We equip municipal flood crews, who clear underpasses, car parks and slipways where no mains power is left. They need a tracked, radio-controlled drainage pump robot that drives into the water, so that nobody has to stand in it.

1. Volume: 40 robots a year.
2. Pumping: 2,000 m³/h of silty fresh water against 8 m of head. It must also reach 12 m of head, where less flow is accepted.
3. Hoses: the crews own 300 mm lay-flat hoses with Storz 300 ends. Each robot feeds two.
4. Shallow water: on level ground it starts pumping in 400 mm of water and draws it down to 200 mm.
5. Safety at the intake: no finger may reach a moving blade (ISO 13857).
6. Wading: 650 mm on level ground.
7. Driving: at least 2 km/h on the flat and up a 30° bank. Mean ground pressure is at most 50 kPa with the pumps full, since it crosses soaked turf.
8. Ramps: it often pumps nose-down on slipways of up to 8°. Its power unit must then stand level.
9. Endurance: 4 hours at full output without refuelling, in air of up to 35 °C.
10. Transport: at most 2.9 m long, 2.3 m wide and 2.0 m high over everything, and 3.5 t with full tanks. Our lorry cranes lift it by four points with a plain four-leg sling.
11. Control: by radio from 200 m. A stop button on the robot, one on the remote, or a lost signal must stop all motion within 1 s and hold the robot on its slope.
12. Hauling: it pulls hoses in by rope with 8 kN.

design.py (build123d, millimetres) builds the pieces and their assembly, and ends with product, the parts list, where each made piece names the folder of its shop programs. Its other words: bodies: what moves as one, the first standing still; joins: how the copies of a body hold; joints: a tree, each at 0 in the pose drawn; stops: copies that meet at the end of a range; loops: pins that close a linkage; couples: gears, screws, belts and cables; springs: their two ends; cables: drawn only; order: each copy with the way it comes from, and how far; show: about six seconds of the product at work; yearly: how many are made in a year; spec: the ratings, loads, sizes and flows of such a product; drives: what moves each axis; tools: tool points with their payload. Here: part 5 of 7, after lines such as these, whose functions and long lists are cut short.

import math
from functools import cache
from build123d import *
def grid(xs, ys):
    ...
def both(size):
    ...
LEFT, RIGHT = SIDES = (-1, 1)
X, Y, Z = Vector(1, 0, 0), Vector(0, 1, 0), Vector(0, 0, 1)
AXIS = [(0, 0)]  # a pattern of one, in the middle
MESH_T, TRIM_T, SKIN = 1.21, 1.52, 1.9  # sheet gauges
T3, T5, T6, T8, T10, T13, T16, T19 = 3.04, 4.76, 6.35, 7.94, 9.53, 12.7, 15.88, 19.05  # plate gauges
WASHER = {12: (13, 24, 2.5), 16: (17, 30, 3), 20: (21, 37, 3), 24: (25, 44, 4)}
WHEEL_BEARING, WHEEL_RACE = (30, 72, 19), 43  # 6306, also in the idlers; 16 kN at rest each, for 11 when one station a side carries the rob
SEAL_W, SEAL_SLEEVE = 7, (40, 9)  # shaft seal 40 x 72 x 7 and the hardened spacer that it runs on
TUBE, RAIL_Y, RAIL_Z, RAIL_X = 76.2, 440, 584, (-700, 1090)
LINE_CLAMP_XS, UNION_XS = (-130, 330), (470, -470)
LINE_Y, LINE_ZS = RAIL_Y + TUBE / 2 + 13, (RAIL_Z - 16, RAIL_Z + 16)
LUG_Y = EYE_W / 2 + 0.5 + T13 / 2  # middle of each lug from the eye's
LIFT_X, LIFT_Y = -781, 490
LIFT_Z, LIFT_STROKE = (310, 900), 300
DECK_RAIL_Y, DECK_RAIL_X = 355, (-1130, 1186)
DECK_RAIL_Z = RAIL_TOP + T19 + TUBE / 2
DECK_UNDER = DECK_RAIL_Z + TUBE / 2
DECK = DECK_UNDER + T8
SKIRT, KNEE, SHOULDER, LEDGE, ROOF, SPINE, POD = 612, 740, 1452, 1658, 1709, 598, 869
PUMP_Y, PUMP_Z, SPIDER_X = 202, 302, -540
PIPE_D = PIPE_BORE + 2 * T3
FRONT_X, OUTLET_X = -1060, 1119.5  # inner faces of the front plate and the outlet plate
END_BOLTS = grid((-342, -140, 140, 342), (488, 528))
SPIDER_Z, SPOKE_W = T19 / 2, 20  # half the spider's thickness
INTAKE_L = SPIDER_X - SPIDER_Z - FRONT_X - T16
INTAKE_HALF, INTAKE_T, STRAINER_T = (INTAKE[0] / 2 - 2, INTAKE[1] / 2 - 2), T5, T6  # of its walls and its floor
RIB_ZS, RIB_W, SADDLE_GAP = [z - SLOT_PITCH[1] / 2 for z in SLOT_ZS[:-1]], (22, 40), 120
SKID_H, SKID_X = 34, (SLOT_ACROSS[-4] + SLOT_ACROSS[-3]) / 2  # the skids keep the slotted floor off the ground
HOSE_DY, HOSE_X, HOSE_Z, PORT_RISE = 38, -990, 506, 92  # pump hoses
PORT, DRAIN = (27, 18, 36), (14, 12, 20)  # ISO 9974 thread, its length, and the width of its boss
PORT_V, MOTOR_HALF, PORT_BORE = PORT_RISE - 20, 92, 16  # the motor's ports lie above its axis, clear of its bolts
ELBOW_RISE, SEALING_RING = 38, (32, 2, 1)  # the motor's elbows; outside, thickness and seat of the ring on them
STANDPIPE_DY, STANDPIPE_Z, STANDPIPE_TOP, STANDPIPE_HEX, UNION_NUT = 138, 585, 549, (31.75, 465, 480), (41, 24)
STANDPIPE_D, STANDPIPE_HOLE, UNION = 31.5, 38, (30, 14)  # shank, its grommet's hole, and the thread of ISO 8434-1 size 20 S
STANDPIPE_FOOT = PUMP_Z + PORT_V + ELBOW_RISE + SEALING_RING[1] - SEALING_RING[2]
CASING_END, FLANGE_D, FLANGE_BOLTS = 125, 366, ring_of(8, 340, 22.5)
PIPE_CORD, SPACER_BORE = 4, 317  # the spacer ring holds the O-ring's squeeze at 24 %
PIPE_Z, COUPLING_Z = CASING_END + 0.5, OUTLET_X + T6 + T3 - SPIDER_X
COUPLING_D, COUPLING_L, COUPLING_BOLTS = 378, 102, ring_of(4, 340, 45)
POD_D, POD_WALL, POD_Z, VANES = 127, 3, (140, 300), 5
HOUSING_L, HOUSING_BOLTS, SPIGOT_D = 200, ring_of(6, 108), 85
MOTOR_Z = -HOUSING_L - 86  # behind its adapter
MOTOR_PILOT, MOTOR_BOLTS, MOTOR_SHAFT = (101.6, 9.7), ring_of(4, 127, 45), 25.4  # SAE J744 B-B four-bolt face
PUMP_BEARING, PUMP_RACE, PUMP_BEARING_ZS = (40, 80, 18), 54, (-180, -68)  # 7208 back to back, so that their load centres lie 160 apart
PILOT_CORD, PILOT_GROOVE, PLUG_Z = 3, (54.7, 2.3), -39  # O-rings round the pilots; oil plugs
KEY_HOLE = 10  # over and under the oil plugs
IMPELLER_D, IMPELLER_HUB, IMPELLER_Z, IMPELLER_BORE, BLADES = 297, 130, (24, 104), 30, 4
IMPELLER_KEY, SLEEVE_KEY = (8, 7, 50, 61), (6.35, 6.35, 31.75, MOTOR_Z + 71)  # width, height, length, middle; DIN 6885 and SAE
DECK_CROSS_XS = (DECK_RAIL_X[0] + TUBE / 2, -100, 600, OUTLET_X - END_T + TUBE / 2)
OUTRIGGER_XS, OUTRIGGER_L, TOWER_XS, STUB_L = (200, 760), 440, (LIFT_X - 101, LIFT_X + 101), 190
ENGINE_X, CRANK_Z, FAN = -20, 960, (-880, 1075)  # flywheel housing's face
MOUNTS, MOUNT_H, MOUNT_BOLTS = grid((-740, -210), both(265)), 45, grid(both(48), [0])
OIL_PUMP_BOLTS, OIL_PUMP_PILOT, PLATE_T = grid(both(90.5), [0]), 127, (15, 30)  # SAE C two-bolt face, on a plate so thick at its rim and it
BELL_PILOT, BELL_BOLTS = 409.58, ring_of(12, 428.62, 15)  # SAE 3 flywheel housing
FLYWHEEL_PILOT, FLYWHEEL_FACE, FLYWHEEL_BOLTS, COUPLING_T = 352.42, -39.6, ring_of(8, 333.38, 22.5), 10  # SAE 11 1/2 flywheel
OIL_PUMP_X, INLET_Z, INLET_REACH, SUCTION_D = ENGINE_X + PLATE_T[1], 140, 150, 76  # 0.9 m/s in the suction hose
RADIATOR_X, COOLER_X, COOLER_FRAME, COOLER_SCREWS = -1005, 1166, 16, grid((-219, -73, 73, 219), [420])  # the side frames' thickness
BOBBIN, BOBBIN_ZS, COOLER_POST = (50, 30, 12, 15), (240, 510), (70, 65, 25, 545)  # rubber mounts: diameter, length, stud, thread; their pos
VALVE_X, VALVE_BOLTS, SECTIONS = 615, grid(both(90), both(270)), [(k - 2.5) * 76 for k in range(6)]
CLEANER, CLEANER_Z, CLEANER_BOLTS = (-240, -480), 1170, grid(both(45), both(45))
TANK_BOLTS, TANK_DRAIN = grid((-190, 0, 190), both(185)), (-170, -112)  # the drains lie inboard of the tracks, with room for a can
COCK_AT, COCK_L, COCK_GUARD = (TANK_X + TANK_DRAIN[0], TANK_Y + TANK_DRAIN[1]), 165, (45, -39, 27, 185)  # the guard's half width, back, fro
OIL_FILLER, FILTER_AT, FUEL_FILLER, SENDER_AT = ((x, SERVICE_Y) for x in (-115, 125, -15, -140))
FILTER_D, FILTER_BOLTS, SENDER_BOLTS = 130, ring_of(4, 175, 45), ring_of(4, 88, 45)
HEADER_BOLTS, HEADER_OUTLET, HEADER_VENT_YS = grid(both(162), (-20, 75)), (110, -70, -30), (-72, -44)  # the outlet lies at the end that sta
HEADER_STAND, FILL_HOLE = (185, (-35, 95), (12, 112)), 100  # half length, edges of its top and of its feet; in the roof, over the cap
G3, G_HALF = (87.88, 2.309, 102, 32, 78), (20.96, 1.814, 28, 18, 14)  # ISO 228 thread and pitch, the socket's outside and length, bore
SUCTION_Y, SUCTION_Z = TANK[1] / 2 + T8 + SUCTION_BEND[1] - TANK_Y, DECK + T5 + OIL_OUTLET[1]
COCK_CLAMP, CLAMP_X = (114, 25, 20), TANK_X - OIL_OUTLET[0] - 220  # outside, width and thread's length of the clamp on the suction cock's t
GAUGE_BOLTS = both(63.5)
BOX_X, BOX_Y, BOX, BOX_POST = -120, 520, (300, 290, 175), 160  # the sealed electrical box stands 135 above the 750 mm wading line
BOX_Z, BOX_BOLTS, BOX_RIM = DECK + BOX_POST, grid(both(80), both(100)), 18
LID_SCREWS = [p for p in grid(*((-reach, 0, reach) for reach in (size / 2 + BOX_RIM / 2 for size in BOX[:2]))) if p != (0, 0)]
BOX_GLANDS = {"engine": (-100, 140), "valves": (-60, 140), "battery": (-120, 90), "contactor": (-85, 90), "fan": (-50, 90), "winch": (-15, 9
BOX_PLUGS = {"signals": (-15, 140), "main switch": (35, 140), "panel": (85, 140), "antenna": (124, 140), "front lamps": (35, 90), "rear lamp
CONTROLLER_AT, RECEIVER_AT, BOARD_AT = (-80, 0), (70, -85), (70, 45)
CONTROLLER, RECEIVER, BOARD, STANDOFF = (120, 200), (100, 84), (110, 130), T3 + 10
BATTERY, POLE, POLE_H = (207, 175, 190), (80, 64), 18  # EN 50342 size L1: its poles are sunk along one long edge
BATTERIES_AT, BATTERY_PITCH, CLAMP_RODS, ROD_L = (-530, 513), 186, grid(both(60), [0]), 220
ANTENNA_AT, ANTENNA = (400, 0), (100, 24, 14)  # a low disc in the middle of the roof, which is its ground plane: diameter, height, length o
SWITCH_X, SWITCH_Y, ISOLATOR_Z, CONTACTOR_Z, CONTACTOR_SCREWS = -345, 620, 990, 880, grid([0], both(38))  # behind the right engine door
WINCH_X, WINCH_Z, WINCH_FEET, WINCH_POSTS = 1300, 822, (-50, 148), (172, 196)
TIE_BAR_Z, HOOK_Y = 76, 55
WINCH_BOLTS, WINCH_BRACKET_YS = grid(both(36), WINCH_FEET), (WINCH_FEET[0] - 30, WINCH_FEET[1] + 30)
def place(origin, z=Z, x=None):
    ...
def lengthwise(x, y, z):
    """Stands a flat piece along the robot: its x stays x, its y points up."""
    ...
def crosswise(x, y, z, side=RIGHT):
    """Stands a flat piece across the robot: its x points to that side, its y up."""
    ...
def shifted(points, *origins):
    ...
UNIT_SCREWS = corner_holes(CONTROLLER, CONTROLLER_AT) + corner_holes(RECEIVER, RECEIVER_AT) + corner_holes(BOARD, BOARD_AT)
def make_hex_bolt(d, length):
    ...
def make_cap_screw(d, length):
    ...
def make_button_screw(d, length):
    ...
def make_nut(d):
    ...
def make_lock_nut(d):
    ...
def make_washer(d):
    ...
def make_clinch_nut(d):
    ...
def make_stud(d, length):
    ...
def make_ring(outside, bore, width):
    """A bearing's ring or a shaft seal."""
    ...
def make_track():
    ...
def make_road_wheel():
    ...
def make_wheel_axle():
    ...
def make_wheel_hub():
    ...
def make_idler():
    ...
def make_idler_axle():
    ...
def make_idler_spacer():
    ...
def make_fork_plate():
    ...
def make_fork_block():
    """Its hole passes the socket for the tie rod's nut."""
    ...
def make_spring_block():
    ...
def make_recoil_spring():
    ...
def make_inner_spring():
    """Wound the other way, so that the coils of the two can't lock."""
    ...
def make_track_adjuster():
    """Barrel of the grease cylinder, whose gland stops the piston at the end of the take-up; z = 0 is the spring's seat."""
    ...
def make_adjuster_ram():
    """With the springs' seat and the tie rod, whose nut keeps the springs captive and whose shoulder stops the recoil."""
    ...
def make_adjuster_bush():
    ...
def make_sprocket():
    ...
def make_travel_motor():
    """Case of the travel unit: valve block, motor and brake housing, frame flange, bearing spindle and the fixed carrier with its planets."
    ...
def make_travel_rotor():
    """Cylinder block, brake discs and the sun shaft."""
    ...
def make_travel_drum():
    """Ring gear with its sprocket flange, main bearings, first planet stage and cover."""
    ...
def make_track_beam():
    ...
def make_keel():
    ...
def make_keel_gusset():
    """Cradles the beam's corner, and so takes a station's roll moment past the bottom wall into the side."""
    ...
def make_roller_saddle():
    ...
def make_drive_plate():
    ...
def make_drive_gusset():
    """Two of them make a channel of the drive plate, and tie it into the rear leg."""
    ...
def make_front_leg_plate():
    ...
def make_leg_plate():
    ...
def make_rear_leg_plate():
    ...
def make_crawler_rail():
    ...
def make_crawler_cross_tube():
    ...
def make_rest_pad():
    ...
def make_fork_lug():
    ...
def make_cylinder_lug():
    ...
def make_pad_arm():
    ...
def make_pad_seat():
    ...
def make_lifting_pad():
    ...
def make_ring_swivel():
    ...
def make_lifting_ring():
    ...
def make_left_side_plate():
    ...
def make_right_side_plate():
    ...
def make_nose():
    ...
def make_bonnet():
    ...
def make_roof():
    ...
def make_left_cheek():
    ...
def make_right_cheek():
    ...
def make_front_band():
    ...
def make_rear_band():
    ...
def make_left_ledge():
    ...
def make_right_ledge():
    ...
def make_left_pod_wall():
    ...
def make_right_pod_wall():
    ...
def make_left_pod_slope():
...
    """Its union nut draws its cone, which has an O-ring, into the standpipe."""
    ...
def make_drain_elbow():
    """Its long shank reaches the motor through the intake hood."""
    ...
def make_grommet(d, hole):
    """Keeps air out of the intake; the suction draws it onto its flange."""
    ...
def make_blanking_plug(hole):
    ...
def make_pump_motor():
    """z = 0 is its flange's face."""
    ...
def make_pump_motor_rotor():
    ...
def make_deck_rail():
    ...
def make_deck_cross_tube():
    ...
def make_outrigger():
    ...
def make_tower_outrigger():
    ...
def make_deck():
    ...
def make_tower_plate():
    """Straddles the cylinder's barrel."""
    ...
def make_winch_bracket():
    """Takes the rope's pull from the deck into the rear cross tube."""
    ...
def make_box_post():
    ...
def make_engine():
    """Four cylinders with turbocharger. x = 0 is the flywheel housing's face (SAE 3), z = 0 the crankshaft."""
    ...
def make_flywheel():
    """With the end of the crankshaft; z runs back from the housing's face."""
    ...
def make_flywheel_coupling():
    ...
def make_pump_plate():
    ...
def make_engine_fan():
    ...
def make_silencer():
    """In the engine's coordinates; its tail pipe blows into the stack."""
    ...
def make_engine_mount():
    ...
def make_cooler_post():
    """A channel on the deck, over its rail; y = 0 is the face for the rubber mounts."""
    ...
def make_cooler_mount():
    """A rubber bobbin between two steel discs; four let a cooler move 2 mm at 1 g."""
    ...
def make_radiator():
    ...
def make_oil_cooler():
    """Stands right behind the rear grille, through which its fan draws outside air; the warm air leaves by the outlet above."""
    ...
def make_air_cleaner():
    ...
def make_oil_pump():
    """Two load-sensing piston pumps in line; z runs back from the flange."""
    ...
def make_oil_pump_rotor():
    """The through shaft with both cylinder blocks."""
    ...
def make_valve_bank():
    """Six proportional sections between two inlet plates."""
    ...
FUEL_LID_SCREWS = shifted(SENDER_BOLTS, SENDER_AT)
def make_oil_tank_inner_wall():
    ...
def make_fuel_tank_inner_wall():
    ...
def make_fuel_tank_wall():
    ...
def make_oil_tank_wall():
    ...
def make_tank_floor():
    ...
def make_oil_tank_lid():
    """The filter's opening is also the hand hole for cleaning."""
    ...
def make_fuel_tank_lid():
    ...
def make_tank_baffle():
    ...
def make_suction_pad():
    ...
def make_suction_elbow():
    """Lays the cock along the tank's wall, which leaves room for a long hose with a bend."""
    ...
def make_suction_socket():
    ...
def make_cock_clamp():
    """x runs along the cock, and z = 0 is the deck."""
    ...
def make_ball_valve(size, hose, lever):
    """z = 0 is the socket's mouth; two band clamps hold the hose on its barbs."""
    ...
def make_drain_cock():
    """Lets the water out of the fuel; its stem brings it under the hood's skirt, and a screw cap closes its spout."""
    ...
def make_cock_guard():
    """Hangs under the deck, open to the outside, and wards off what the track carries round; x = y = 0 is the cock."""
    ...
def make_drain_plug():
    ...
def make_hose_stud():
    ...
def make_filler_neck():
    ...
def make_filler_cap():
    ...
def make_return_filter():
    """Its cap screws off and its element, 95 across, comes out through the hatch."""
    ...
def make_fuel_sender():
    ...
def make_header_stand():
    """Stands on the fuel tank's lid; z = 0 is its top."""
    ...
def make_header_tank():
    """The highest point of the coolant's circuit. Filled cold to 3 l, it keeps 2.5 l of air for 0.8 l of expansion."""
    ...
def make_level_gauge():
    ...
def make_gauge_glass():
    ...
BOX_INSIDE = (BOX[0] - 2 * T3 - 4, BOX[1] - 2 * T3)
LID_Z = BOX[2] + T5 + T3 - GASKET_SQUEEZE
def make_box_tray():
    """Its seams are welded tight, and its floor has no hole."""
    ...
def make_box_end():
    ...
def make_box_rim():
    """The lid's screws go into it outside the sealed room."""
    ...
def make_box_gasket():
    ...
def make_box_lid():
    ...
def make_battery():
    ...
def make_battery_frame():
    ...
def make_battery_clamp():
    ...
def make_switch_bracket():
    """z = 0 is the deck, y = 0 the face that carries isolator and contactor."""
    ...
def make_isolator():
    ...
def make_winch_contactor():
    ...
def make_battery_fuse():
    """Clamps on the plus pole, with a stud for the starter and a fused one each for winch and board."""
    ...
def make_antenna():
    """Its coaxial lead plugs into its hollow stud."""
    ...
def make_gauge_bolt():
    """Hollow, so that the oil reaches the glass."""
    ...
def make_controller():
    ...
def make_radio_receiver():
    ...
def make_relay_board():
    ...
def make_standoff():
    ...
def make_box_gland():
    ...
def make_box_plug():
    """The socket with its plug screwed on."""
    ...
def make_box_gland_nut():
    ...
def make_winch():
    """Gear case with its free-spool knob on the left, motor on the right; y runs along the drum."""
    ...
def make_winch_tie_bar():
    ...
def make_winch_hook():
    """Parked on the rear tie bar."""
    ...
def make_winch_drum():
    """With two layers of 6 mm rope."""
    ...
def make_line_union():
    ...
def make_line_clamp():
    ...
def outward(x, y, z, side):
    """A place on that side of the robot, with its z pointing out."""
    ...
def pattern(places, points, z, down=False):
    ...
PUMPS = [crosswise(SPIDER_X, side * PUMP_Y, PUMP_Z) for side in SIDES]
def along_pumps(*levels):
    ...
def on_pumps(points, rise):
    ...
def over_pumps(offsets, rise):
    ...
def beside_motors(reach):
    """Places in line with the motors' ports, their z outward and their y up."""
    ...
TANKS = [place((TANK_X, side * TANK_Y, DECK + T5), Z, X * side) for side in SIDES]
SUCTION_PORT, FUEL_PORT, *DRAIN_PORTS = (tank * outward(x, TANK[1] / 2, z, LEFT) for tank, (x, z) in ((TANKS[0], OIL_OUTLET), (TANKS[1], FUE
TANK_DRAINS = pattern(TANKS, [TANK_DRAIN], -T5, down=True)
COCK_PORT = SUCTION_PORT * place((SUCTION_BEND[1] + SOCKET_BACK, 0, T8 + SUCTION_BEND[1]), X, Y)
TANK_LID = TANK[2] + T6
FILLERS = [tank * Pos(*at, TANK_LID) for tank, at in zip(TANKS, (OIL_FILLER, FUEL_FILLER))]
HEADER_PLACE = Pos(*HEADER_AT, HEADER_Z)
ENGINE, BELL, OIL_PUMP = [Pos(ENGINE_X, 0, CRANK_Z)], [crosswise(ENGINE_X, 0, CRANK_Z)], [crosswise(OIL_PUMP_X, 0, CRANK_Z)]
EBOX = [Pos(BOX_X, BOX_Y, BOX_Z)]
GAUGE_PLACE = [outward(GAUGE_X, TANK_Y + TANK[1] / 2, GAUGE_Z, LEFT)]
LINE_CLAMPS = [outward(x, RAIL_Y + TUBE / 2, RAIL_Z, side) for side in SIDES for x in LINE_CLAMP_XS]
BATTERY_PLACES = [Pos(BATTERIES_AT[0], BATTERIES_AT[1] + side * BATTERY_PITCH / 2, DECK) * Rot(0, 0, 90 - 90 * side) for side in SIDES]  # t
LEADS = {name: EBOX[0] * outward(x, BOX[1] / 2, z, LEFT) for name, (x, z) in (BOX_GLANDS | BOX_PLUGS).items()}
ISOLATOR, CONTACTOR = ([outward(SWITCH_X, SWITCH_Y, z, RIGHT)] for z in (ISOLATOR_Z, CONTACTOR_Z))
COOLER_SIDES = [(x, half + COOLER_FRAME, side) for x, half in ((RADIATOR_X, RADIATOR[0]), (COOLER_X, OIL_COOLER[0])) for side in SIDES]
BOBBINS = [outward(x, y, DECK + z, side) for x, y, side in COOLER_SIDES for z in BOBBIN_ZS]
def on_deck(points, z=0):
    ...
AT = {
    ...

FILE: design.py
    "Intake flange": along_pumps(-SPIDER_Z - INTAKE_L - T16 / 2),
    "Intake hood": on_pumps([(0, 0)], INTAKE_HALF[1] - INTAKE_T / 2),
    "Intake side": [lengthwise(SPIDER_X, side * PUMP_Y + dy, PUMP_Z) for side in SIDES for dy in both(INTAKE_HALF[0] - INTAKE_T / 2)],
    "Gauge boss": beside_motors(INTAKE_HALF[0] - INTAKE_T + T6 / 2),
    "Gauge plug": beside_motors(INTAKE_HALF[0] - INTAKE_T + T6),
    "Key hole plug": on_pumps([(PLUG_Z, 0)], INTAKE_HALF[1]),
    "Strainer": on_pumps([(0, 0)], STRAINER_T / 2 - INTAKE_HALF[1]),
    "Strainer rib": along_pumps(*RIB_ZS),
    "Skid": [lengthwise(SPIDER_X, side * PUMP_Y + dy, PUMP_Z - INTAKE_HALF[1]) for side in SIDES for dy in both(SKID_X)],
    "Spider": PUMPS,
    "Pump casing": PUMPS,
    "Casing flange": along_pumps(CASING_END - T10 / 2),
    "Spacer ring": along_pumps(CASING_END + T3 / 2, COUPLING_Z - T3 / 2),
    "Pipe O-ring": along_pumps(CASING_END + T3 / 2, COUPLING_Z - T3 / 2),
    "Pipe flange": along_pumps(CASING_END + T3 + T10 / 2),
    "Flange bolt": pattern(PUMPS, FLANGE_BOLTS, CASING_END - T10, down=True),
    "Delivery pipe": along_pumps(PIPE_Z),
    "Vane pod": PUMPS,
    "Pod cone": along_pumps(POD_Z[1]),
    "Guide vane": [at * Rot(0, 0, 360 * k / VANES) for at in PUMPS for k in range(VANES)],
    "Outlet plate": [crosswise(OUTLET_X + T6 / 2, 0, 0)],
    "Outlet plate bolt": [place((OUTLET_X + T6, y, z), X) for y, z in END_BOLTS],
    "Hose coupling": along_pumps(COUPLING_Z),
    "Coupling seal": along_pumps(COUPLING_Z),
    "Coupling bolt": pattern(PUMPS, COUPLING_BOLTS, OUTLET_X - SPIDER_X, down=True),
    "Bearing housing": PUMPS,
    "Housing bolt": pattern(PUMPS, HOUSING_BOLTS, SPIDER_Z),
    "Oil plug": [at * place((0, way * (IMPELLER_HUB / 2 - 0.5), PLUG_Z), Y * way) for at in PUMPS for way in SIDES],
    "Pilot O-ring": along_pumps(PILOT_GROOVE[1] / 2 - HOUSING_L, PILOT_GROOVE[1] / 2 + MOTOR_Z),
    "Pump shaft": PUMPS,
    "Pump bearing inner": along_pumps(*PUMP_BEARING_ZS),
    "Pump bearing outer": along_pumps(*PUMP_BEARING_ZS),
    "Bearing spacer": PUMPS,
    "Shaft nut": pattern(PUMPS, AXIS, PUMP_BEARING_ZS[0], down=True),
    "Sleeve key": PUMPS,
    "Shaft sleeve": PUMPS,
    "Set screw": [at * place((0, MOTOR_SHAFT / 2 - 0.02 + 10, SLEEVE_KEY[3]), Y) for at in PUMPS],
    "Motor adapter": PUMPS,
    "Pump motor": along_pumps(MOTOR_Z),
    "Pump motor rotor": along_pumps(MOTOR_Z),
    "Pump motor bolt": pattern(PUMPS, MOTOR_BOLTS, MOTOR_Z - 14, down=True),
    "Motor elbow": beside_motors(MOTOR_HALF),
    "Sealing ring": over_pumps(both(STANDPIPE_DY), STANDPIPE_FOOT - SEALING_RING[1] - PUMP_Z),
    "Standpipe": over_pumps(both(STANDPIPE_DY), STANDPIPE_FOOT - PUMP_Z),
    "Port grommet": over_pumps(both(STANDPIPE_DY), INTAKE_HALF[1]),
    "Drain grommet": over_pumps([0], INTAKE_HALF[1]),
    "Port elbow": over_pumps(both(STANDPIPE_DY), STANDPIPE_TOP - PUMP_Z),
    "Drain elbow": over_pumps([0], PORT_RISE),
    "Seal seat": PUMPS,
    "Seal head": PUMPS,
    "Impeller key": PUMPS,
    "Impeller": PUMPS,
    "Impeller washer": along_pumps(IMPELLER_Z[1]),
    "Impeller nut": along_pumps(IMPELLER_Z[1] + WASHER[20][2]),
    "Deck rail": [place((DECK_RAIL_X[0], side * DECK_RAIL_Y, DECK_RAIL_Z), X, -Z) for side in SIDES],
    "Deck cross tube": [place((x, TUBE / 2 - DECK_RAIL_Y, DECK_RAIL_Z), Y, X) for x in DECK_CROSS_XS],
    "Outrigger": [outward(x, DECK_RAIL_Y + TUBE / 2, DECK_RAIL_Z, side) for side in SIDES for x in OUTRIGGER_XS],
    "Tower outrigger": [outward(x, DECK_RAIL_Y + TUBE / 2, DECK_RAIL_Z, side) for side in SIDES for x in TOWER_XS],
    "Deck": [Pos(0, 0, DECK - T8 / 2)],
    "Tower plate": [lengthwise(LIFT_X, side * LIFT_Y + dy, LIFT_Z[1]) for side in SIDES for dy in both(LUG_Y)],
    "Engine mount": on_deck(MOUNTS),
    "Engine": ENGINE,
    "Flywheel": BELL,
    "Engine fan": [crosswise(FAN[0], 0, FAN[1])],
    "Silencer": ENGINE,
    "Engine bolt": on_deck(MOUNTS, MOUNT_H + 12),
    "Flywheel coupling": BELL,
    "Flywheel bolt": pattern(BELL, FLYWHEEL_BOLTS, FLYWHEEL_FACE + COUPLING_T),
    "Pump plate": BELL,
    "Pump plate bolt": pattern(BELL, BELL_BOLTS, PLATE_T[0]),
    "Oil pump": OIL_PUMP,
    "Oil pump rotor": OIL_PUMP,
    "Oil pump bolt": pattern(OIL_PUMP, OIL_PUMP_BOLTS, 20),
    "Radiator": on_deck([(RADIATOR_X, 0)]),
    "Oil cooler": on_deck([(COOLER_X, 0)]),
    "Cooler post": [place((x, side * (y + BOBBIN[1]), DECK), Z, X * side) for x, y, side in COOLER_SIDES],
    "Cooler mount": BOBBINS,
    "Cooler bolt": pattern(BOBBINS, AXIS, BOBBIN[1] + T3),
    "Valve bank": on_deck([(VALVE_X, 0)]),
    "Air cleaner": on_deck([CLEANER]),
    "Mount bolt": on_deck(shifted(MOUNT_BOLTS, *MOUNTS), 4),
    "Foot bolt": on_deck(shifted(VALVE_BOLTS, (VALVE_X, 0)) + shifted(CLEANER_BOLTS, CLEANER), 4),
    "Tank floor": pattern(TANKS, AXIS, -T5 / 2),
    "Oil tank inner wall": TANKS[:1],
    "Fuel tank inner wall": TANKS[1:],
    "Oil tank wall": TANKS[:1],
    "Fuel tank wall": TANKS[1:],
    "Tank baffle": [at * crosswise(0, 0, 0) for at in TANKS],
    "Suction pad": pattern([SUCTION_PORT], AXIS, T8 / 2),
    "Suction elbow": pattern([SUCTION_PORT], AXIS, T8),
    "Suction socket": [COCK_PORT],
    "Tank socket": [TANK_DRAINS[0], *DRAIN_PORTS, TANK_DRAINS[1], FUEL_PORT],

    "Suction cock": pattern([COCK_PORT], AXIS, G3[3]),
    "Cock clamp": on_deck([(CLAMP_X, SUCTION_Y)]),
    "Cock clamp bolt": pattern(on_deck([(CLAMP_X, SUCTION_Y)]), AXIS, -T8, down=True),
    "Fuel cock": pattern([FUEL_PORT], AXIS, G_HALF[3]),
    "Drain plug": pattern(TANK_DRAINS[:1], AXIS, G_HALF[3]),
    "Drain cock": pattern(TANK_DRAINS[1:], AXIS, G_HALF[3]),
    "Cock guard": on_deck([COCK_AT], -T8),
    "Hose stud": pattern(DRAIN_PORTS, AXIS, G_HALF[3]),
    "Oil tank lid": pattern(TANKS[:1], AXIS, TANK_LID - T6 / 2),
    "Fuel tank lid": pattern(TANKS[1:], AXIS, TANK_LID - T6 / 2),
    "Filler neck": FILLERS,
    "Filler cap": FILLERS,
    "Return filter": pattern(TANKS[:1], [FILTER_AT], TANK_LID),
    "Filter bolt": pattern(TANKS[:1], shifted(FILTER_BOLTS, FILTER_AT), TANK_LID + 10),
    "Fuel sender": pattern(TANKS[1:], [SENDER_AT], TANK_LID),
    "Header stand": [HEADER_PLACE],
    "Header tank": [HEADER_PLACE],
    "Header screw": pattern([HEADER_PLACE], HEADER_BOLTS, 4),
    "Tank lid screw": pattern(TANKS[1:], FUEL_LID_SCREWS, TANK_LID + 6),
    "Tank bolt": pattern(TANKS, TANK_BOLTS, 0),
    "Gauge weld nut": pattern(GAUGE_PLACE, grid([0], GAUGE_BOLTS), -T3, down=True),
    "Level gauge": GAUGE_PLACE,
    "Gauge glass": GAUGE_PLACE,
    "Gauge bolt": pattern(GAUGE_PLACE, grid([0], GAUGE_BOLTS), 16),
    "Winch bracket": [lengthwise(DECK_CROSS_XS[-1] + TUBE / 2, y, DECK_UNDER) for y in WINCH_BRACKET_YS],
    "Box post": pattern(EBOX, BOX_BOLTS, -BOX_POST),
    "Antenna": [Pos(*ANTENNA_AT, ROOF)],
    "Antenna nut": [place((*ANTENNA_AT, ROOF - SKIN), -Z)],
    "Battery fuse": pattern(BATTERY_PLACES[1:], [(-POLE[0], POLE[1])], BATTERY[2] - POLE_H),
    "Box tray": EBOX,
    "Box end": [EBOX[0] * crosswise(x, 0, 0) for x in both((BOX_INSIDE[0] + T3) / 2)],
    "Box rim": pattern(EBOX, AXIS, BOX[2] + T5 / 2),
    "Box standoff": pattern(EBOX, UNIT_SCREWS, 0),
    "Box gland": [LEADS[name] for name in BOX_GLANDS],
    "Box gland nut": pattern([LEADS[name] for name in BOX_GLANDS], AXIS, -T3, down=True),
    "Box plug": [LEADS[name] for name in BOX_PLUGS],
    "Box plug nut": pattern([LEADS[name] for name in BOX_PLUGS], AXIS, -T3, down=True) + pattern(ISOLATOR, AXIS, -T5, down=True),
    "Box bolt": pattern(EBOX, BOX_BOLTS, -BOX_POST - T8, down=True),
    "Controller": pattern(EBOX, [CONTROLLER_AT], STANDOFF),
    "Radio receiver": pattern(EBOX, [RECEIVER_AT], STANDOFF),
    "Relay board": pattern(EBOX, [BOARD_AT], STANDOFF),
    "Unit screw": pattern(EBOX, UNIT_SCREWS[:8], STANDOFF + 3) + pattern(EBOX, UNIT_SCREWS[8:], STANDOFF + 1.6),
    "Battery frame": on_deck([BATTERIES_AT], T5 / 2),
    "Battery": BATTERY_PLACES,
    "Battery rod": on_deck(shifted(CLAMP_RODS, BATTERIES_AT), ROD_L - T8 - 2),
    "Battery clamp": on_deck([BATTERIES_AT], BATTERY[2] + T5 / 2),
    "Battery nut": on_deck(shifted(CLAMP_RODS, BATTERIES_AT), BATTERY[2] + T5),
    "Switch bracket": on_deck([(SWITCH_X, SWITCH_Y)]),
    "Isolator": ISOLATOR,
    "Winch contactor": CONTACTOR,
    "Contactor screw": pattern(CONTACTOR, CONTACTOR_SCREWS, 4),
    "Box gasket": pattern(EBOX, AXIS, BOX[2] + T5 + T3 / 2),
    "Box lid": pattern(EBOX, AXIS, LID_Z + T3 / 2),
    "Box lid screw": pattern(EBOX, LID_SCREWS, LID_Z + T3),
    "Winch": [Pos(WINCH_X, 0, WINCH_Z)],
    "Winch tie bar": [Pos(WINCH_X + x, 0, WINCH_Z) for x in both(34)],
    "Winch hook": [place((WINCH_X + 34, HOOK_Y, WINCH_Z + TIE_BAR_Z), -Y, (math.cos(math.radians(50)), 0, math.sin(math.radians(50))))],
    "Winch drum": [outward(WINCH_X, sum(WINCH_FEET) / 2, WINCH_Z, RIGHT)],
    "Winch bolt": [place((WINCH_X + x, y, DECK_UNDER), -Z) for x, y in WINCH_BOLTS],
    "Line clamp": LINE_CLAMPS,
    "Line clamp bolt": pattern(LINE_CLAMPS, AXIS, 26),
    "Line union": [place((x, side * LINE_Y, z), X, Z) for side in SIDES for x, z in grid(UNION_XS, LINE_ZS)],
}

if __name__ == "__main__":
    assembly = Compound(children=[
        *[at * make_track_beam() for at in AT["Track beam"]],  # Track beam
        *[at * make_keel() for at in AT["Keel"]],  # Keel
        *[at * make_keel_gusset() for at in AT["Keel gusset"]],  # Keel gusset
        *[at * make_roller_saddle() for at in AT["Roller saddle"]],  # Roller saddle
        *[at * make_wheel_hub() for at in AT["Wheel hub"]],  # Wheel hub
        *[at * make_drive_plate() for at in AT["Drive plate"]],  # Drive plate
        *[at * make_drive_gusset() for at in AT["Drive gusset"]],  # Drive gusset
        *[at * make_front_leg_plate() for at in AT["Front leg plate"]],  # Front leg plate
        *[at * make_leg_plate() for at in AT["Leg plate"]],  # Leg plate
        *[at * make_rear_leg_plate() for at in AT["Rear leg plate"]],  # Rear leg plate
        *[at * make_crawler_rail() for at in AT["Crawler rail"]],  # Crawler rail
        *[at * make_crawler_cross_tube() for at in AT["Crawler cross tube"]],  # Crawler cross tube
        *[at * make_rest_pad() for at in AT["Rest pad"]],  # Rest pad
        *[at * make_fork_lug() for at in AT["Fork lug"]],  # Fork lug
        *[at * make_cylinder_lug() for at in AT["Cylinder lug"]],  # Cylinder lug
        *[at * make_pad_arm() for at in AT["Pad arm"]],  # Pad arm
        *[at * make_pad_seat() for at in AT["Pad seat"]],  # Pad seat
        *[at * make_wheel_axle() for at in AT["Wheel axle"]],  # Wheel axle
        *[at * make_ring(WHEEL_RACE, WHEEL_BEARING[0], WHEEL_BEARING[2]) for at in AT["Wheel bearing inner"]],  # Wheel bearing inner
        *[at * make_ring(WHEEL_BEARING[1], WHEEL_RACE + 0.1, WHEEL_BEARING[2]) for at in AT["Wheel bearing outer"]],  # Wheel bearing outer
        *[at * make_ring(WHEEL_BEARING[1], SEAL_SLEEVE[0], SEAL_W) for at in AT["Wheel seal"]],  # Wheel seal
        *[at * make_idler_spacer() for at in AT["Wheel spacer"]],  # Wheel spacer
        *[at * make_road_wheel() for at in AT["Road wheel"]],  # Road wheel
        *[at * make_washer(24) for at in AT["Wheel washer"]],  # Wheel washer
        *[at * make_lock_nut(24) for at in AT["Wheel nut"]],  # Wheel nut
        *[at * make_idler() for at in AT["Idler"]],  # Idler
        *[at * make_idler_axle() for at in AT["Idler axle"]],  # Idler axle
        *[at * make_ring(WHEEL_RACE, WHEEL_BEARING[0], WHEEL_BEARING[2]) for at in AT["Idler bearing inner"]],  # Idler bearing inner
        *[at * make_ring(WHEEL_BEARING[1], WHEEL_RACE + 0.1, WHEEL_BEARING[2]) for at in AT["Idler bearing outer"]],  # Idler bearing outer
        *[at * make_ring(WHEEL_BEARING[1], SEAL_SLEEVE[0], SEAL_W) for at in AT["Idler seal"]],  # Idler seal
        *[at * make_idler_spacer() for at in AT["Idler spacer"]],  # Idler spacer
        *[at * make_washer(16) for at in AT["Idler washer"]],  # Idler washer
        *[at * make_hex_bolt(16, 45) for at in AT["Idler bolt"]],  # Idler bolt
        *[at * make_fork_plate() for at in AT["Fork plate"]],  # Fork plate
        *[at * make_fork_block() for at in AT["Fork block"]],  # Fork block
        *[at * make_spring_block() for at in AT["Spring block"]],  # Spring block
        *[at * make_recoil_spring() for at in AT["Recoil spring"]],  # Recoil spring
        *[at * make_inner_spring() for at in AT["Inner spring"]],  # Inner spring
        *[at * make_track_adjuster() for at in AT["Track adjuster"]],  # Track adjuster
        *[at * make_adjuster_ram() for at in AT["Adjuster ram"]],  # Adjuster ram
        *[at * make_lock_nut(20) for at in AT["Tie rod nut"]],  # Tie rod nut
        *[at * make_hex_bolt(16, 140) for at in AT["Adjuster bolt"]],  # Adjuster bolt
        *[at * make_adjuster_bush() for at in AT["Adjuster bush"]],  # Adjuster bush
        *[at * make_lock_nut(16) for at in AT["Adjuster nut"]],  # Adjuster nut
        *[at * make_travel_motor() for at in AT["Travel motor"]],  # Travel motor
        *[at * make_travel_rotor() for at in AT["Travel rotor"]],  # Travel rotor
        *[at * make_travel_drum() for at in AT["Travel drum"]],  # Travel drum
        *[at * make_washer(12) for at in AT["Travel motor washer"]],  # Travel motor washer
        *[at * make_cap_screw(12, 35) for at in AT["Travel motor bolt"]],  # Travel motor bolt
        *[at * make_sprocket() for at in AT["Sprocket"]],  # Sprocket
        *[at * make_cap_screw(12, 40) for at in AT["Sprocket bolt"]],  # Sprocket bolt
        *[at * make_track() for at in AT["Track"]],  # Track
        *[at * make_left_side_plate() for at in AT["Left side plate"]],  # Left side plate
        *[at * make_right_side_plate() for at in AT["Right side plate"]],  # Right side plate
        *[at * make_lifting_pad() for at in AT["Lifting pad"]],  # Lifting pad
        *[at * make_hex_bolt(12, 40) for at in AT["Pad bolt"]],  # Pad bolt
        *[at * make_ring_swivel() for at in AT["Ring swivel"]],  # Ring swivel
        *[at * make_lifting_ring() for at in AT["Lifting ring"]],  # Lifting ring
        *[at * make_nose() for at in AT["Nose"]],  # Nose
        *[at * make_bonnet() for at in AT["Bonnet"]],  # Bonnet
        *[at * make_roof() for at in AT["Roof"]],  # Roof
        *[at * make_left_cheek() for at in AT["Left cheek"]],  # Left cheek
        *[at * make_right_cheek() for at in AT["Right cheek"]],  # Right cheek
        *[at * make_front_band() for at in AT["Front band"]],  # Front band
        *[at * make_rear_band() for at in AT["Rear band"]],  # Rear band
        *[at * make_left_ledge() for at in AT["Left ledge"]],  # Left ledge
        *[at * make_right_ledge() for at in AT["Right ledge"]],  # Right ledge
        *[at * make_left_pod_wall() for at in AT["Left pod wall"]],  # Left pod wall
        *[at * make_right_pod_wall() for at in AT["Right pod wall"]],  # Right pod wall
        *[at * make_left_pod_slope() for at in AT["Left pod slope"]],  # Left pod slope
        *[at * make_right_pod_slope() for at in AT["Right pod slope"]],  # Right pod slope
        *[at * make_air_outlet() for at in AT["Air outlet"]],  # Air outlet
        *[at * make_hoop_post() for at in AT["Hoop post"]],  # Hoop post
        *[at * make_hoop_bow() for at in AT["Hoop bow"]],  # Hoop bow
        *[at * make_stub_post() for at in AT["Stub post"]],  # Stub post
        *[at * make_post_foot() for at in AT["Post foot"]],  # Post foot
        *[at * make_hex_bolt(10, 20) for at in AT["Hood bolt"]],  # Hood bolt
        *[at * make_engine_door_jamb() for at in AT["Engine door jamb"]],  # Engine door jamb
        *[at * make_rear_door_jamb() for at in AT["Rear door jamb"]],  # Rear door jamb
        *[at * make_hinge_strip() for at in AT["Hinge strip"]],  # Hinge strip
        *[at * make_lamp_bracket() for at in AT["Lamp bracket"]],  # Lamp bracket
        *[at * make_bulkhead() for at in AT["Bulkhead"]],  # Bulkhead
        *[at * make_radiator_seal() for at in AT["Radiator seal"]],  # Radiator seal
        *[at * make_cooler_baffle() for at in AT["Cooler baffle"]],  # Cooler baffle
        *[at * make_blanking_plug(FILL_HOLE) for at in AT["Fill hole plug"]],  # Fill hole plug
        *[at * make_left_engine_door() for at in AT["Left engine door"]],  # Left engine door
        *[at * make_right_engine_door() for at in AT["Right engine door"]],  # Right engine door
        *[at * make_rear_door() for at in AT["Rear door"]],  # Rear door
        *[at * make_engine_door_stiffener() for at in AT["Engine door stiffener"]],  # Engine door stiffener
        *[at * make_rear_door_stiffener() for at in AT["Rear door stiffener"]],  # Rear door stiffener
        *[at * make_door_vent() for at in AT["Door vent"]],  # Door vent
        *[at * make_air_box() for at in AT["Air box"]],  # Air box
        *[at * make_snorkel_seal() for at in AT["Snorkel seal"]],  # Snorkel seal
        *[at * make_clinch_nut(5) for at in AT["Vent nut"]],  # Vent nut
        *[at * make_button_screw(5, 8) for at in AT["Vent screw"]],  # Vent screw
        *[at * make_left_hatch() for at in AT["Left hatch"]],  # Left hatch
        *[at * make_right_hatch() for at in AT["Right hatch"]],  # Right hatch
        *[at * make_hatch_seal() for at in AT["Hatch seal"]],  # Hatch seal
        *[at * make_hinge_wall_leaf() for at in AT["Hinge wall leaf"]],  # Hinge wall leaf
        *[at * make_hinge_door_leaf() for at in AT["Hinge door leaf"]],  # Hinge door leaf
        *[at * make_button_screw(5, 10) for at in AT["Hinge wall screw"]],  # Hinge wall screw
        *[at * make_button_screw(5, 10) for at in AT["Hinge door screw"]],  # Hinge door screw
        *[at * make_lock_housing() for at in AT["Lock housing"]],  # Lock housing
        *[at * make_lock_handle() for at in AT["Lock handle"]],  # Lock handle
        *[at * make_lock_key() for at in AT["Lock key"]],  # Lock key
        *[at * make_ring_nut() for at in AT["Lock ring nut"]],  # Lock ring nut
        *[at * make_door_cam() for at in AT["Door cam"]],  # Door cam
        *[at * make_hatch_cam() for at in AT["Hatch cam"]],  # Hatch cam
        *[at * make_hex_bolt(5, 10) for at in AT["Cam screw"]],  # Cam screw
        *[at * make_cowl() for at in AT["Cowl"]],  # Cowl
        *[at * make_cowl_flange() for at in AT["Cowl flange"]],  # Cowl flange
        *[at * make_clinch_nut(6) for at in AT["Cowl nut"]],  # Cowl nut
        *[at * make_button_screw(6, 10) for at in AT["Cowl screw"]],  # Cowl screw
        *[at * make_stack_flange() for at in AT["Stack flange"]],  # Stack flange
        *[at * make_stack_riser() for at in AT["Stack riser"]],  # Stack riser
        *[at * make_stack_funnel() for at in AT["Stack funnel"]],  # Stack funnel
        *[at * make_stack_elbow() for at in AT["Stack elbow"]],  # Stack elbow
        *[at * make_stack_tip() for at in AT["Stack tip"]],  # Stack tip
        *[at * make_clinch_nut(6) for at in AT["Stack nut"]],  # Stack nut
        *[at * make_button_screw(6, 10) for at in AT["Stack screw"]],  # Stack screw
        *[at * make_front_frame() for at in AT["Front frame"]],  # Front frame
        *[at * make_front_liner() for at in AT["Front liner"]],  # Front liner
        *[at * make_front_mesh() for at in AT["Front mesh"]],  # Front mesh
        *[at * make_trough_end() for at in AT["Trough end"]],  # Trough end
        *[at * make_badge() for at in AT["Badge"]],  # Badge
        *[at * make_clinch_nut(6) for at in AT["Front nut"]],  # Front nut
        *[at * make_button_screw(6, 10) for at in AT["Front screw"]],  # Front screw
        *[at * make_grille_frame() for at in AT["Grille frame"]],  # Grille frame
        *[at * make_inner_bar() for at in AT["Inner bar"]],  # Inner bar
        *[at * make_outer_bar() for at in AT["Outer bar"]],  # Outer bar
        *[at * make_top_slat() for at in AT["Top slat"]],  # Top slat
        *[at * make_long_slat() for at in AT["Long slat"]],  # Long slat
        *[at * make_first_arch_slat() for at in AT["First arch slat"]],  # First arch slat
        *[at * make_second_arch_slat() for at in AT["Second arch slat"]],  # Second arch slat
        *[at * make_third_arch_slat() for at in AT["Third arch slat"]],  # Third arch slat
        *[at * make_short_slat() for at in AT["Short slat"]],  # Short slat
        *[at * make_clinch_nut(6) for at in AT["Grille nut"]],  # Grille nut
        *[at * make_button_screw(6, 12) for at in AT["Grille screw"]],  # Grille screw
        *[at * make_front_lamp() for at in AT["Front lamp"]],  # Front lamp
        *[at * make_front_lamp_lens() for at in AT["Front lamp lens"]],  # Front lamp lens
        *[at * make_lock_nut(8) for at in AT["Front lamp nut"]],  # Front lamp nut
        *[at * make_rear_lamp() for at in AT["Rear lamp"]],  # Rear lamp
        *[at * make_rear_lamp_lens() for at in AT["Rear lamp lens"]],  # Rear lamp lens
        *[at * make_lock_nut(8) for at in AT["Rear lamp nut"]],  # Rear lamp nut
        *[at * make_beacon_base() for at in AT["Beacon base"]],  # Beacon base
        *[at * make_beacon_band() for at in AT["Beacon band"]],  # Beacon band
        *[at * make_beacon_dome() for at in AT["Beacon dome"]],  # Beacon dome
        *[at * make_gland() for at in AT["Outlet gland"]],  # Outlet gland
        *[at * make_gland_nut() for at in AT["Outlet gland nut"]],  # Outlet gland nut
        *[at * make_panel_frame() for at in AT["Panel frame"]],  # Panel frame
        *[at * make_panel_tray() for at in AT["Panel tray"]],  # Panel tray
        *[at * make_clinch_nut(5) for at in AT["Panel nut"]],  # Panel nut
        *[at * make_button_screw(5, 8) for at in AT["Panel screw"]],  # Panel screw
        *[at * make_push_button() for at in AT["Push button"]],  # Push button
        *[at * make_pressure_gauge() for at in AT["Pressure gauge"]],  # Pressure gauge
        *[at * make_engine_meter() for at in AT["Engine meter"]],  # Engine meter
        *[at * make_knob() for at in AT["Knob"]],  # Knob
        *[at * make_pilot_lamp() for at in AT["Pilot lamp"]],  # Pilot lamp
        *[at * make_key_switch() for at in AT["Key switch"]],  # Key switch
        *[at * make_main_switch() for at in AT["Main switch"]],  # Main switch
        *[at * make_stop_button() for at in AT["Stop button"]],  # Stop button
        *[at * make_ring_nut() for at in AT["Control nut"]],  # Control nut
        *[at * make_pivot_pin() for at in AT["Pivot pin"]],  # Pivot pin
        *[at * make_washer(20) for at in AT["Pin washer"]],  # Pin washer
        *[at * make_lock_nut(20) for at in AT["Pin nut"]],  # Pin nut
        *[at * make_cap_screw(8, 12) for at in AT["Keeper screw"]],  # Keeper screw
        *[at * make_grease_nipple() for at in AT["Grease nipple"]],  # Grease nipple
        *[at * make_hinge_eye() for at in AT["Hinge eye"]],  # Hinge eye
        *[at * make_hinge_bush() for at in AT["Hinge bush"]],  # Hinge bush
        *[at * make_lift_barrel() for at in AT["Lift barrel"]],  # Lift barrel
        *[at * make_lift_rod() for at in AT["Lift rod"]],  # Lift rod
        *[at * make_dip_barrel() for at in AT["Dip barrel"]],  # Dip barrel
        *[at * make_dip_rod() for at in AT["Dip rod"]],  # Dip rod
        *[at * make_carrier_rail() for at in AT["Carrier rail"]],  # Carrier rail
        *[at * make_carrier_end() for at in AT["Carrier end"]],  # Carrier end
        *[at * make_carrier_web() for at in AT["Carrier web"]],  # Carrier web
        *[at * make_pipe_saddle() for at in AT["Pipe saddle"]],  # Pipe saddle
        *[at * make_eye_plate() for at in AT["Eye plate"]],  # Eye plate
        *[at * make_front_plate() for at in AT["Front plate"]],  # Front plate
        *[at * make_hex_bolt(10, 20) for at in AT["Front plate bolt"]],  # Front plate bolt
        *[at * make_intake_flange() for at in AT["Intake flange"]],  # Intake flange
        *[at * make_intake_hood() for at in AT["Intake hood"]],  # Intake hood
        *[at * make_intake_side() for at in AT["Intake side"]],  # Intake side
        *[at * make_gauge_boss() for at in AT["Gauge boss"]],  # Gauge boss
        *[at * make_set_screw(8) for at in AT["Gauge plug"]],  # Gauge plug
        *[at * make_blanking_plug(KEY_HOLE) for at in AT["Key hole plug"]],  # Key hole plug
        *[at * make_strainer() for at in AT["Strainer"]],  # Strainer
        *[at * make_strainer_rib() for at in AT["Strainer rib"]],  # Strainer rib
        *[at * make_skid() for at in AT["Skid"]],  # Skid
        *[at * make_spider() for at in AT["Spider"]],  # Spider
        *[at * make_pump_casing() for at in AT["Pump casing"]],  # Pump casing
        *[at * make_casing_flange() for at in AT["Casing flange"]],  # Casing flange
        *[at * make_spacer_ring() for at in AT["Spacer ring"]],  # Spacer ring
        *[at * make_o_ring(PIPE_D, PIPE_CORD) for at in AT["Pipe O-ring"]],  # Pipe O-ring
        *[at * make_pipe_flange() for at in AT["Pipe flange"]],  # Pipe flange
        *[at * make_hex_bolt(8, 25) for at in AT["Flange bolt"]],  # Flange bolt
        *[at * make_delivery_pipe() for at in AT["Delivery pipe"]],  # Delivery pipe
        *[at * make_vane_pod() for at in AT["Vane pod"]],  # Vane pod
        *[at * make_pod_cone() for at in AT["Pod cone"]],  # Pod cone
        *[at * make_guide_vane() for at in AT["Guide vane"]],  # Guide vane
        *[at * make_outlet_plate() for at in AT["Outlet plate"]],  # Outlet plate
        *[at * make_hex_bolt(10, 20) for at in AT["Outlet plate bolt"]],  # Outlet plate bolt
        *[at * make_hose_coupling() for at in AT["Hose coupling"]],  # Hose coupling
        *[at * make_coupling_seal() for at in AT["Coupling seal"]],  # Coupling seal
        *[at * make_cap_screw(10, 25) for at in AT["Coupling bolt"]],  # Coupling bolt
        *[at * make_bearing_housing() for at in AT["Bearing housing"]],  # Bearing housing
        *[at * make_cap_screw(8, 35) for at in AT["Housing bolt"]],  # Housing bolt
        *[at * make_set_screw(10) for at in AT["Oil plug"]],  # Oil plug
        *[at * make_o_ring(MOTOR_PILOT[0], PILOT_CORD) for at in AT["Pilot O-ring"]],  # Pilot O-ring
        *[at * make_pump_shaft() for at in AT["Pump shaft"]],  # Pump shaft
        *[at * make_ring(PUMP_RACE, PUMP_BEARING[0], PUMP_BEARING[2]) for at in AT["Pump bearing inner"]],  # Pump bearing inner
        *[at * make_ring(PUMP_BEARING[1], PUMP_RACE + 0.1, PUMP_BEARING[2]) for at in AT["Pump bearing outer"]],  # Pump bearing outer
        *[at * make_bearing_spacer() for at in AT["Bearing spacer"]],  # Bearing spacer
        *[at * make_shaft_nut() for at in AT["Shaft nut"]],  # Shaft nut
        *[at * make_sleeve_key() for at in AT["Sleeve key"]],  # Sleeve key
        *[at * make_shaft_sleeve() for at in AT["Shaft sleeve"]],  # Shaft sleeve
        *[at * make_set_screw(10) for at in AT["Set screw"]],  # Set screw
        *[at * make_motor_adapter() for at in AT["Motor adapter"]],  # Motor adapter
        *[at * make_pump_motor() for at in AT["Pump motor"]],  # Pump motor
        *[at * make_pump_motor_rotor() for at in AT["Pump motor rotor"]],  # Pump motor rotor
        *[at * make_cap_screw(12, 120) for at in AT["Pump motor bolt"]],  # Pump motor bolt
        *[at * make_motor_elbow() for at in AT["Motor elbow"]],  # Motor elbow
        *[at * make_ring(SEALING_RING[0], PORT[0] + 0.3, SEALING_RING[1]) for at in AT["Sealing ring"]],  # Sealing ring
        *[at * make_standpipe() for at in AT["Standpipe"]],  # Standpipe
        *[at * make_grommet(STANDPIPE_D, STANDPIPE_HOLE) for at in AT["Port grommet"]],  # Port grommet
        *[at * make_grommet(DRAIN[0], DRAIN[2]) for at in AT["Drain grommet"]],  # Drain grommet
        *[at * make_port_elbow() for at in AT["Port elbow"]],  # Port elbow
        *[at * make_drain_elbow() for at in AT["Drain elbow"]],  # Drain elbow
        *[at * make_seal_seat() for at in AT["Seal seat"]],  # Seal seat
        *[at * make_seal_head() for at in AT["Seal head"]],  # Seal head
        *[at * make_impeller_key() for at in AT["Impeller key"]],  # Impeller key
        *[at * make_impeller() for at in AT["Impeller"]],  # Impeller
        *[at * make_washer(20) for at in AT["Impeller washer"]],  # Impeller washer
        *[at * make_lock_nut(20) for at in AT["Impeller nut"]],  # Impeller nut
        *[at * make_deck_rail() for at in AT["Deck rail"]],  # Deck rail
        *[at * make_deck_cross_tube() for at in AT["Deck cross tube"]],  # Deck cross tube
        *[at * make_outrigger() for at in AT["Outrigger"]],  # Outrigger
        *[at * make_tower_outrigger() for at in AT["Tower outrigger"]],  # Tower outrigger
        *[at * make_deck() for at in AT["Deck"]],  # Deck
        *[at * make_tower_plate() for at in AT["Tower plate"]],  # Tower plate
        *[at * make_engine_mount() for at in AT["Engine mount"]],  # Engine mount
        *[at * make_engine() for at in AT["Engine"]],  # Engine
        *[at * make_flywheel() for at in AT["Flywheel"]],  # Flywheel
        *[at * make_engine_fan() for at in AT["Engine fan"]],  # Engine fan
        *[at * make_silencer() for at in AT["Silencer"]],  # Silencer
        *[at * make_hex_bolt(12, 30) for at in AT["Engine bolt"]],  # Engine bolt
        *[at * make_flywheel_coupling() for at in AT["Flywheel coupling"]],  # Flywheel coupling
        *[at * make_cap_screw(10, 25) for at in AT["Flywheel bolt"]],  # Flywheel bolt
        *[at * make_pump_plate() for at in AT["Pump plate"]],  # Pump plate
        *[at * make_hex_bolt(10, 30) for at in AT["Pump plate bolt"]],  # Pump plate bolt
        *[at * make_oil_pump() for at in AT["Oil pump"]],  # Oil pump
        *[at * make_oil_pump_rotor() for at in AT["Oil pump rotor"]],  # Oil pump rotor
        *[at * make_hex_bolt(16, 45) for at in AT["Oil pump bolt"]],  # Oil pump bolt

        *[at * make_radiator() for at in AT["Radiator"]],  # Radiator
        *[at * make_oil_cooler() for at in AT["Oil cooler"]],  # Oil cooler
        *[at * make_cooler_post() for at in AT["Cooler post"]],  # Cooler post
        *[at * make_cooler_mount() for at in AT["Cooler mount"]],  # Cooler mount
        *[at * make_hex_bolt(10, 16) for at in AT["Cooler bolt"]],  # Cooler bolt
        *[at * make_valve_bank() for at in AT["Valve bank"]],  # Valve bank
        *[at * make_air_cleaner() for at in AT["Air cleaner"]],  # Air cleaner
        *[at * make_hex_bolt(8, 12) for at in AT["Mount bolt"]],  # Mount bolt
        *[at * make_hex_bolt(8, 12) for at in AT["Foot bolt"]],  # Foot bolt
        *[at * make_tank_floor() for at in AT["Tank floor"]],  # Tank floor
        *[at * make_oil_tank_inner_wall() for at in AT["Oil tank inner wall"]],  # Oil tank inner wall
        *[at * make_fuel_tank_inner_wall() for at in AT["Fuel tank inner wall"]],  # Fuel tank inner wall
        *[at * make_oil_tank_wall() for at in AT["Oil tank wall"]],  # Oil tank wall
        *[at * make_fuel_tank_wall() for at in AT["Fuel tank wall"]],  # Fuel tank wall
        *[at * make_tank_baffle() for at in AT["Tank baffle"]],  # Tank baffle
        *[at * make_suction_pad() for at in AT["Suction pad"]],  # Suction pad
        *[at * make_suction_elbow() for at in AT["Suction elbow"]],  # Suction elbow
        *[at * make_suction_socket() for at in AT["Suction socket"]],  # Suction socket
        *[at * make_ring(G_HALF[2], G_HALF[0], G_HALF[3]) for at in AT["Tank socket"]],  # Tank socket
        *[at * make_ball_valve(G3, SUCTION_D, -220) for at in AT["Suction cock"]],  # Suction cock
        *[at * make_cock_clamp() for at in AT["Cock clamp"]],  # Cock clamp
        *[at * make_hex_bolt(10, 25) for at in AT["Cock clamp bolt"]],  # Cock clamp bolt
        *[at * make_ball_valve(G_HALF, 12, 58) for at in AT["Fuel cock"]],  # Fuel cock
        *[at * make_drain_plug() for at in AT["Drain plug"]],  # Drain plug
        *[at * make_drain_cock() for at in AT["Drain cock"]],  # Drain cock
        *[at * make_cock_guard() for at in AT["Cock guard"]],  # Cock guard
        *[at * make_hose_stud() for at in AT["Hose stud"]],  # Hose stud
        *[at * make_oil_tank_lid() for at in AT["Oil tank lid"]],  # Oil tank lid
        *[at * make_fuel_tank_lid() for at in AT["Fuel tank lid"]],  # Fuel tank lid
        *[at * make_filler_neck() for at in AT["Filler neck"]],  # Filler neck
        *[at * make_filler_cap() for at in AT["Filler cap"]],  # Filler cap
        *[at * make_return_filter() for at in AT["Return filter"]],  # Return filter
        *[at * make_hex_bolt(8, 20) for at in AT["Filter bolt"]],  # Filter bolt
        *[at * make_fuel_sender() for at in AT["Fuel sender"]],  # Fuel sender
        *[at * make_header_stand() for at in AT["Header stand"]],  # Header stand
        *[at * make_header_tank() for at in AT["Header tank"]],  # Header tank
        *[at * make_hex_bolt(6, 12) for at in AT["Header screw"]],  # Header screw
        *[at * make_hex_bolt(6, 12) for at in AT["Tank lid screw"]],  # Tank lid screw
        *[at * make_hex_bolt(8, 16) for at in AT["Tank bolt"]],  # Tank bolt
        *[at * make_nut(12) for at in AT["Gauge weld nut"]],  # Gauge weld nut
        *[at * make_level_gauge() for at in AT["Level gauge"]],  # Level gauge
        *[at * make_gauge_glass() for at in AT["Gauge glass"]],  # Gauge glass
        *[at * make_gauge_bolt() for at in AT["Gauge bolt"]],  # Gauge bolt
        *[at * make_winch_bracket() for at in AT["Winch bracket"]],  # Winch bracket
        *[at * make_box_post() for at in AT["Box post"]],  # Box post
        *[at * make_antenna() for at in AT["Antenna"]],  # Antenna
        *[at * make_box_gland_nut() for at in AT["Antenna nut"]],  # Antenna nut
        *[at * make_battery_fuse() for at in AT["Battery fuse"]],  # Battery fuse
        *[at * make_box_tray() for at in AT["Box tray"]],  # Box tray
        *[at * make_box_end() for at in AT["Box end"]],  # Box end
        *[at * make_box_rim() for at in AT["Box rim"]],  # Box rim
        *[at * make_standoff() for at in AT["Box standoff"]],  # Box standoff
        *[at * make_box_gland() for at in AT["Box gland"]],  # Box gland
        *[at * make_box_gland_nut() for at in AT["Box gland nut"]],  # Box gland nut
        *[at * make_box_plug() for at in AT["Box plug"]],  # Box plug
        *[at * make_ring_nut() for at in AT["Box plug nut"]],  # Box plug nut
        *[at * make_hex_bolt(8, 20) for at in AT["Box bolt"]],  # Box bolt
        *[at * make_controller() for at in AT["Controller"]],  # Controller
        *[at * make_radio_receiver() for at in AT["Radio receiver"]],  # Radio receiver
        *[at * make_relay_board() for at in AT["Relay board"]],  # Relay board
        *[at * make_button_screw(4, 8) for at in AT["Unit screw"]],  # Unit screw
        *[at * make_battery_frame() for at in AT["Battery frame"]],  # Battery frame
        *[at * make_battery() for at in AT["Battery"]],  # Battery
        *[at * make_stud(8, ROD_L) for at in AT["Battery rod"]],  # Battery rod
        *[at * make_battery_clamp() for at in AT["Battery clamp"]],  # Battery clamp
        *[at * make_lock_nut(8) for at in AT["Battery nut"]],  # Battery nut
        *[at * make_switch_bracket() for at in AT["Switch bracket"]],  # Switch bracket
        *[at * make_isolator() for at in AT["Isolator"]],  # Isolator
        *[at * make_winch_contactor() for at in AT["Winch contactor"]],  # Winch contactor
        *[at * make_button_screw(5, 10) for at in AT["Contactor screw"]],  # Contactor screw
        *[at * make_box_gasket() for at in AT["Box gasket"]],  # Box gasket
        *[at * make_box_lid() for at in AT["Box lid"]],  # Box lid
        *[at * make_button_screw(5, 12) for at in AT["Box lid screw"]],  # Box lid screw
        *[at * make_winch() for at in AT["Winch"]],  # Winch
        *[at * make_winch_tie_bar() for at in AT["Winch tie bar"]],  # Winch tie bar
        *[at * make_winch_hook() for at in AT["Winch hook"]],  # Winch hook
        *[at * make_winch_drum() for at in AT["Winch drum"]],  # Winch drum
        *[at * make_hex_bolt(8, 20) for at in AT["Winch bolt"]],  # Winch bolt
        *[at * make_line_clamp() for at in AT["Line clamp"]],  # Line clamp
        *[at * make_hex_bolt(6, 35) for at in AT["Line clamp bolt"]],  # Line clamp bolt
        *[at * make_line_union() for at in AT["Line union"]],  # Line union
    ])


def made(name, material, finish, **more):
    return {"folder": name.lower().replace(" ", "_"), "material": material, "finish": finish, **more}


def standard(name, finish="zinc steel"):
    return {"bought": name, "finish": finish}


def bought(name, finish, material, grams, *threads, **more):
    return {"bought": name, "finish": finish, "material": material, "grams": grams, **({"threads": [t for group in threads for t in group]} if threads else {}), **more}


def thread(d, points, z0, z1, male=False, pitch=None):
    """Threads along z of a piece, from their mouth at z0 to z1."""
    pitch = pitch or {4: 0.7, 5: 0.8, 6: 1, 8: 1.25, 10: 1.5, 12: 1.75, 16: 2, 20: 2.5, 24: 3}[d]
    return [{"male": male, "d": d, "pitch": pitch, "from": [x, y, z0], "to": [x, y, z1]} for x, y in points]


def side_threads(core):
    """Those of a cooler's side frames."""
    outside = core[0] + COOLER_FRAME
    return [{"male": False, "d": 10, "pitch": 1.5, "from": [0, side * outside, z], "to": [0, side * (outside - BOBBIN[2] - 1), z]} for side, z in grid(SIDES, BOBBIN_ZS)]


def every(*names):
    return [f"{name}-{k + 1}" for name in names for k in range(len(AT[name]))]


def share(k, of, *names):
    """The copies of these pieces that belong to the k-th of so many like groups."""
    return [copy for name in names for copy in every(name)[k * len(AT[name]) // of:(k + 1) * len(AT[name]) // of]]


def on(side, *names):
    return share(SIDES.index(side), 2, *names)


def put(copies, way=None, travel=None, **more):
    return {"put": copies, **({"from": [round(v, 6) for v in way], "travel": travel} if way else {}), **more}


def joined(how, copies, *others):
    return [[a, b, how] for a in copies for b in others]


def axial(travel, *names, way=Z, among=None, then=()):
    """Steps that bring these pieces in along their own axes: one step for each direction."""
    steps = {}
    for name in names:
        for copy, at in zip(every(name), AT[name]):
            if among is None or copy in among:
                steps.setdefault(tuple(round(v, 6) + 0 for v in (at * Pos(way)).position - at.position), []).append(copy)
    return [led(copies, Vector(direction) * travel, *then) if then else put(copies, direction, travel) for direction, copies in steps.items()]


def led(copies, *moves):
    """A step whose way, from its place outward, has several straight moves."""
    return put(copies, path=[point(move) for move in moves])


def above(name, level):
    return [copy for copy, at in zip(every(name), AT[name]) if at.position.Z > level]


def round_pipes(name, travel):
    """Bolts beside the pipes come down from above or up from below."""
    return [led(above(name, PUMP_Z), -X * travel, Z * 250), led([copy for copy in every(name) if copy not in above(name, PUMP_Z)], -X * travel, -Z * 250)]


def group(name, steps, way, travel, **more):
    """Builds a group aside and brings it in."""
    return [{"group": name, "steps": steps}, put([f"@{name}"], way, travel, **more)]


def pairs(how, a, b):
    return [[p, q, how] for p, q in zip(a, b)]


def point(v):
    return [round(c, 4) for c in v]


def joint(name, kind, parent, copies, at, axis, limits=None, **more):
    """A body and the joint that carries it, under one name."""
    bodies[name] = copies
    joints.append({"name": name, "type": kind, "on": parent, "moves": name, "at": point(at), "axis": [round(c, 7) for c in axis], **({"range": limits} if limits else {}), **more})
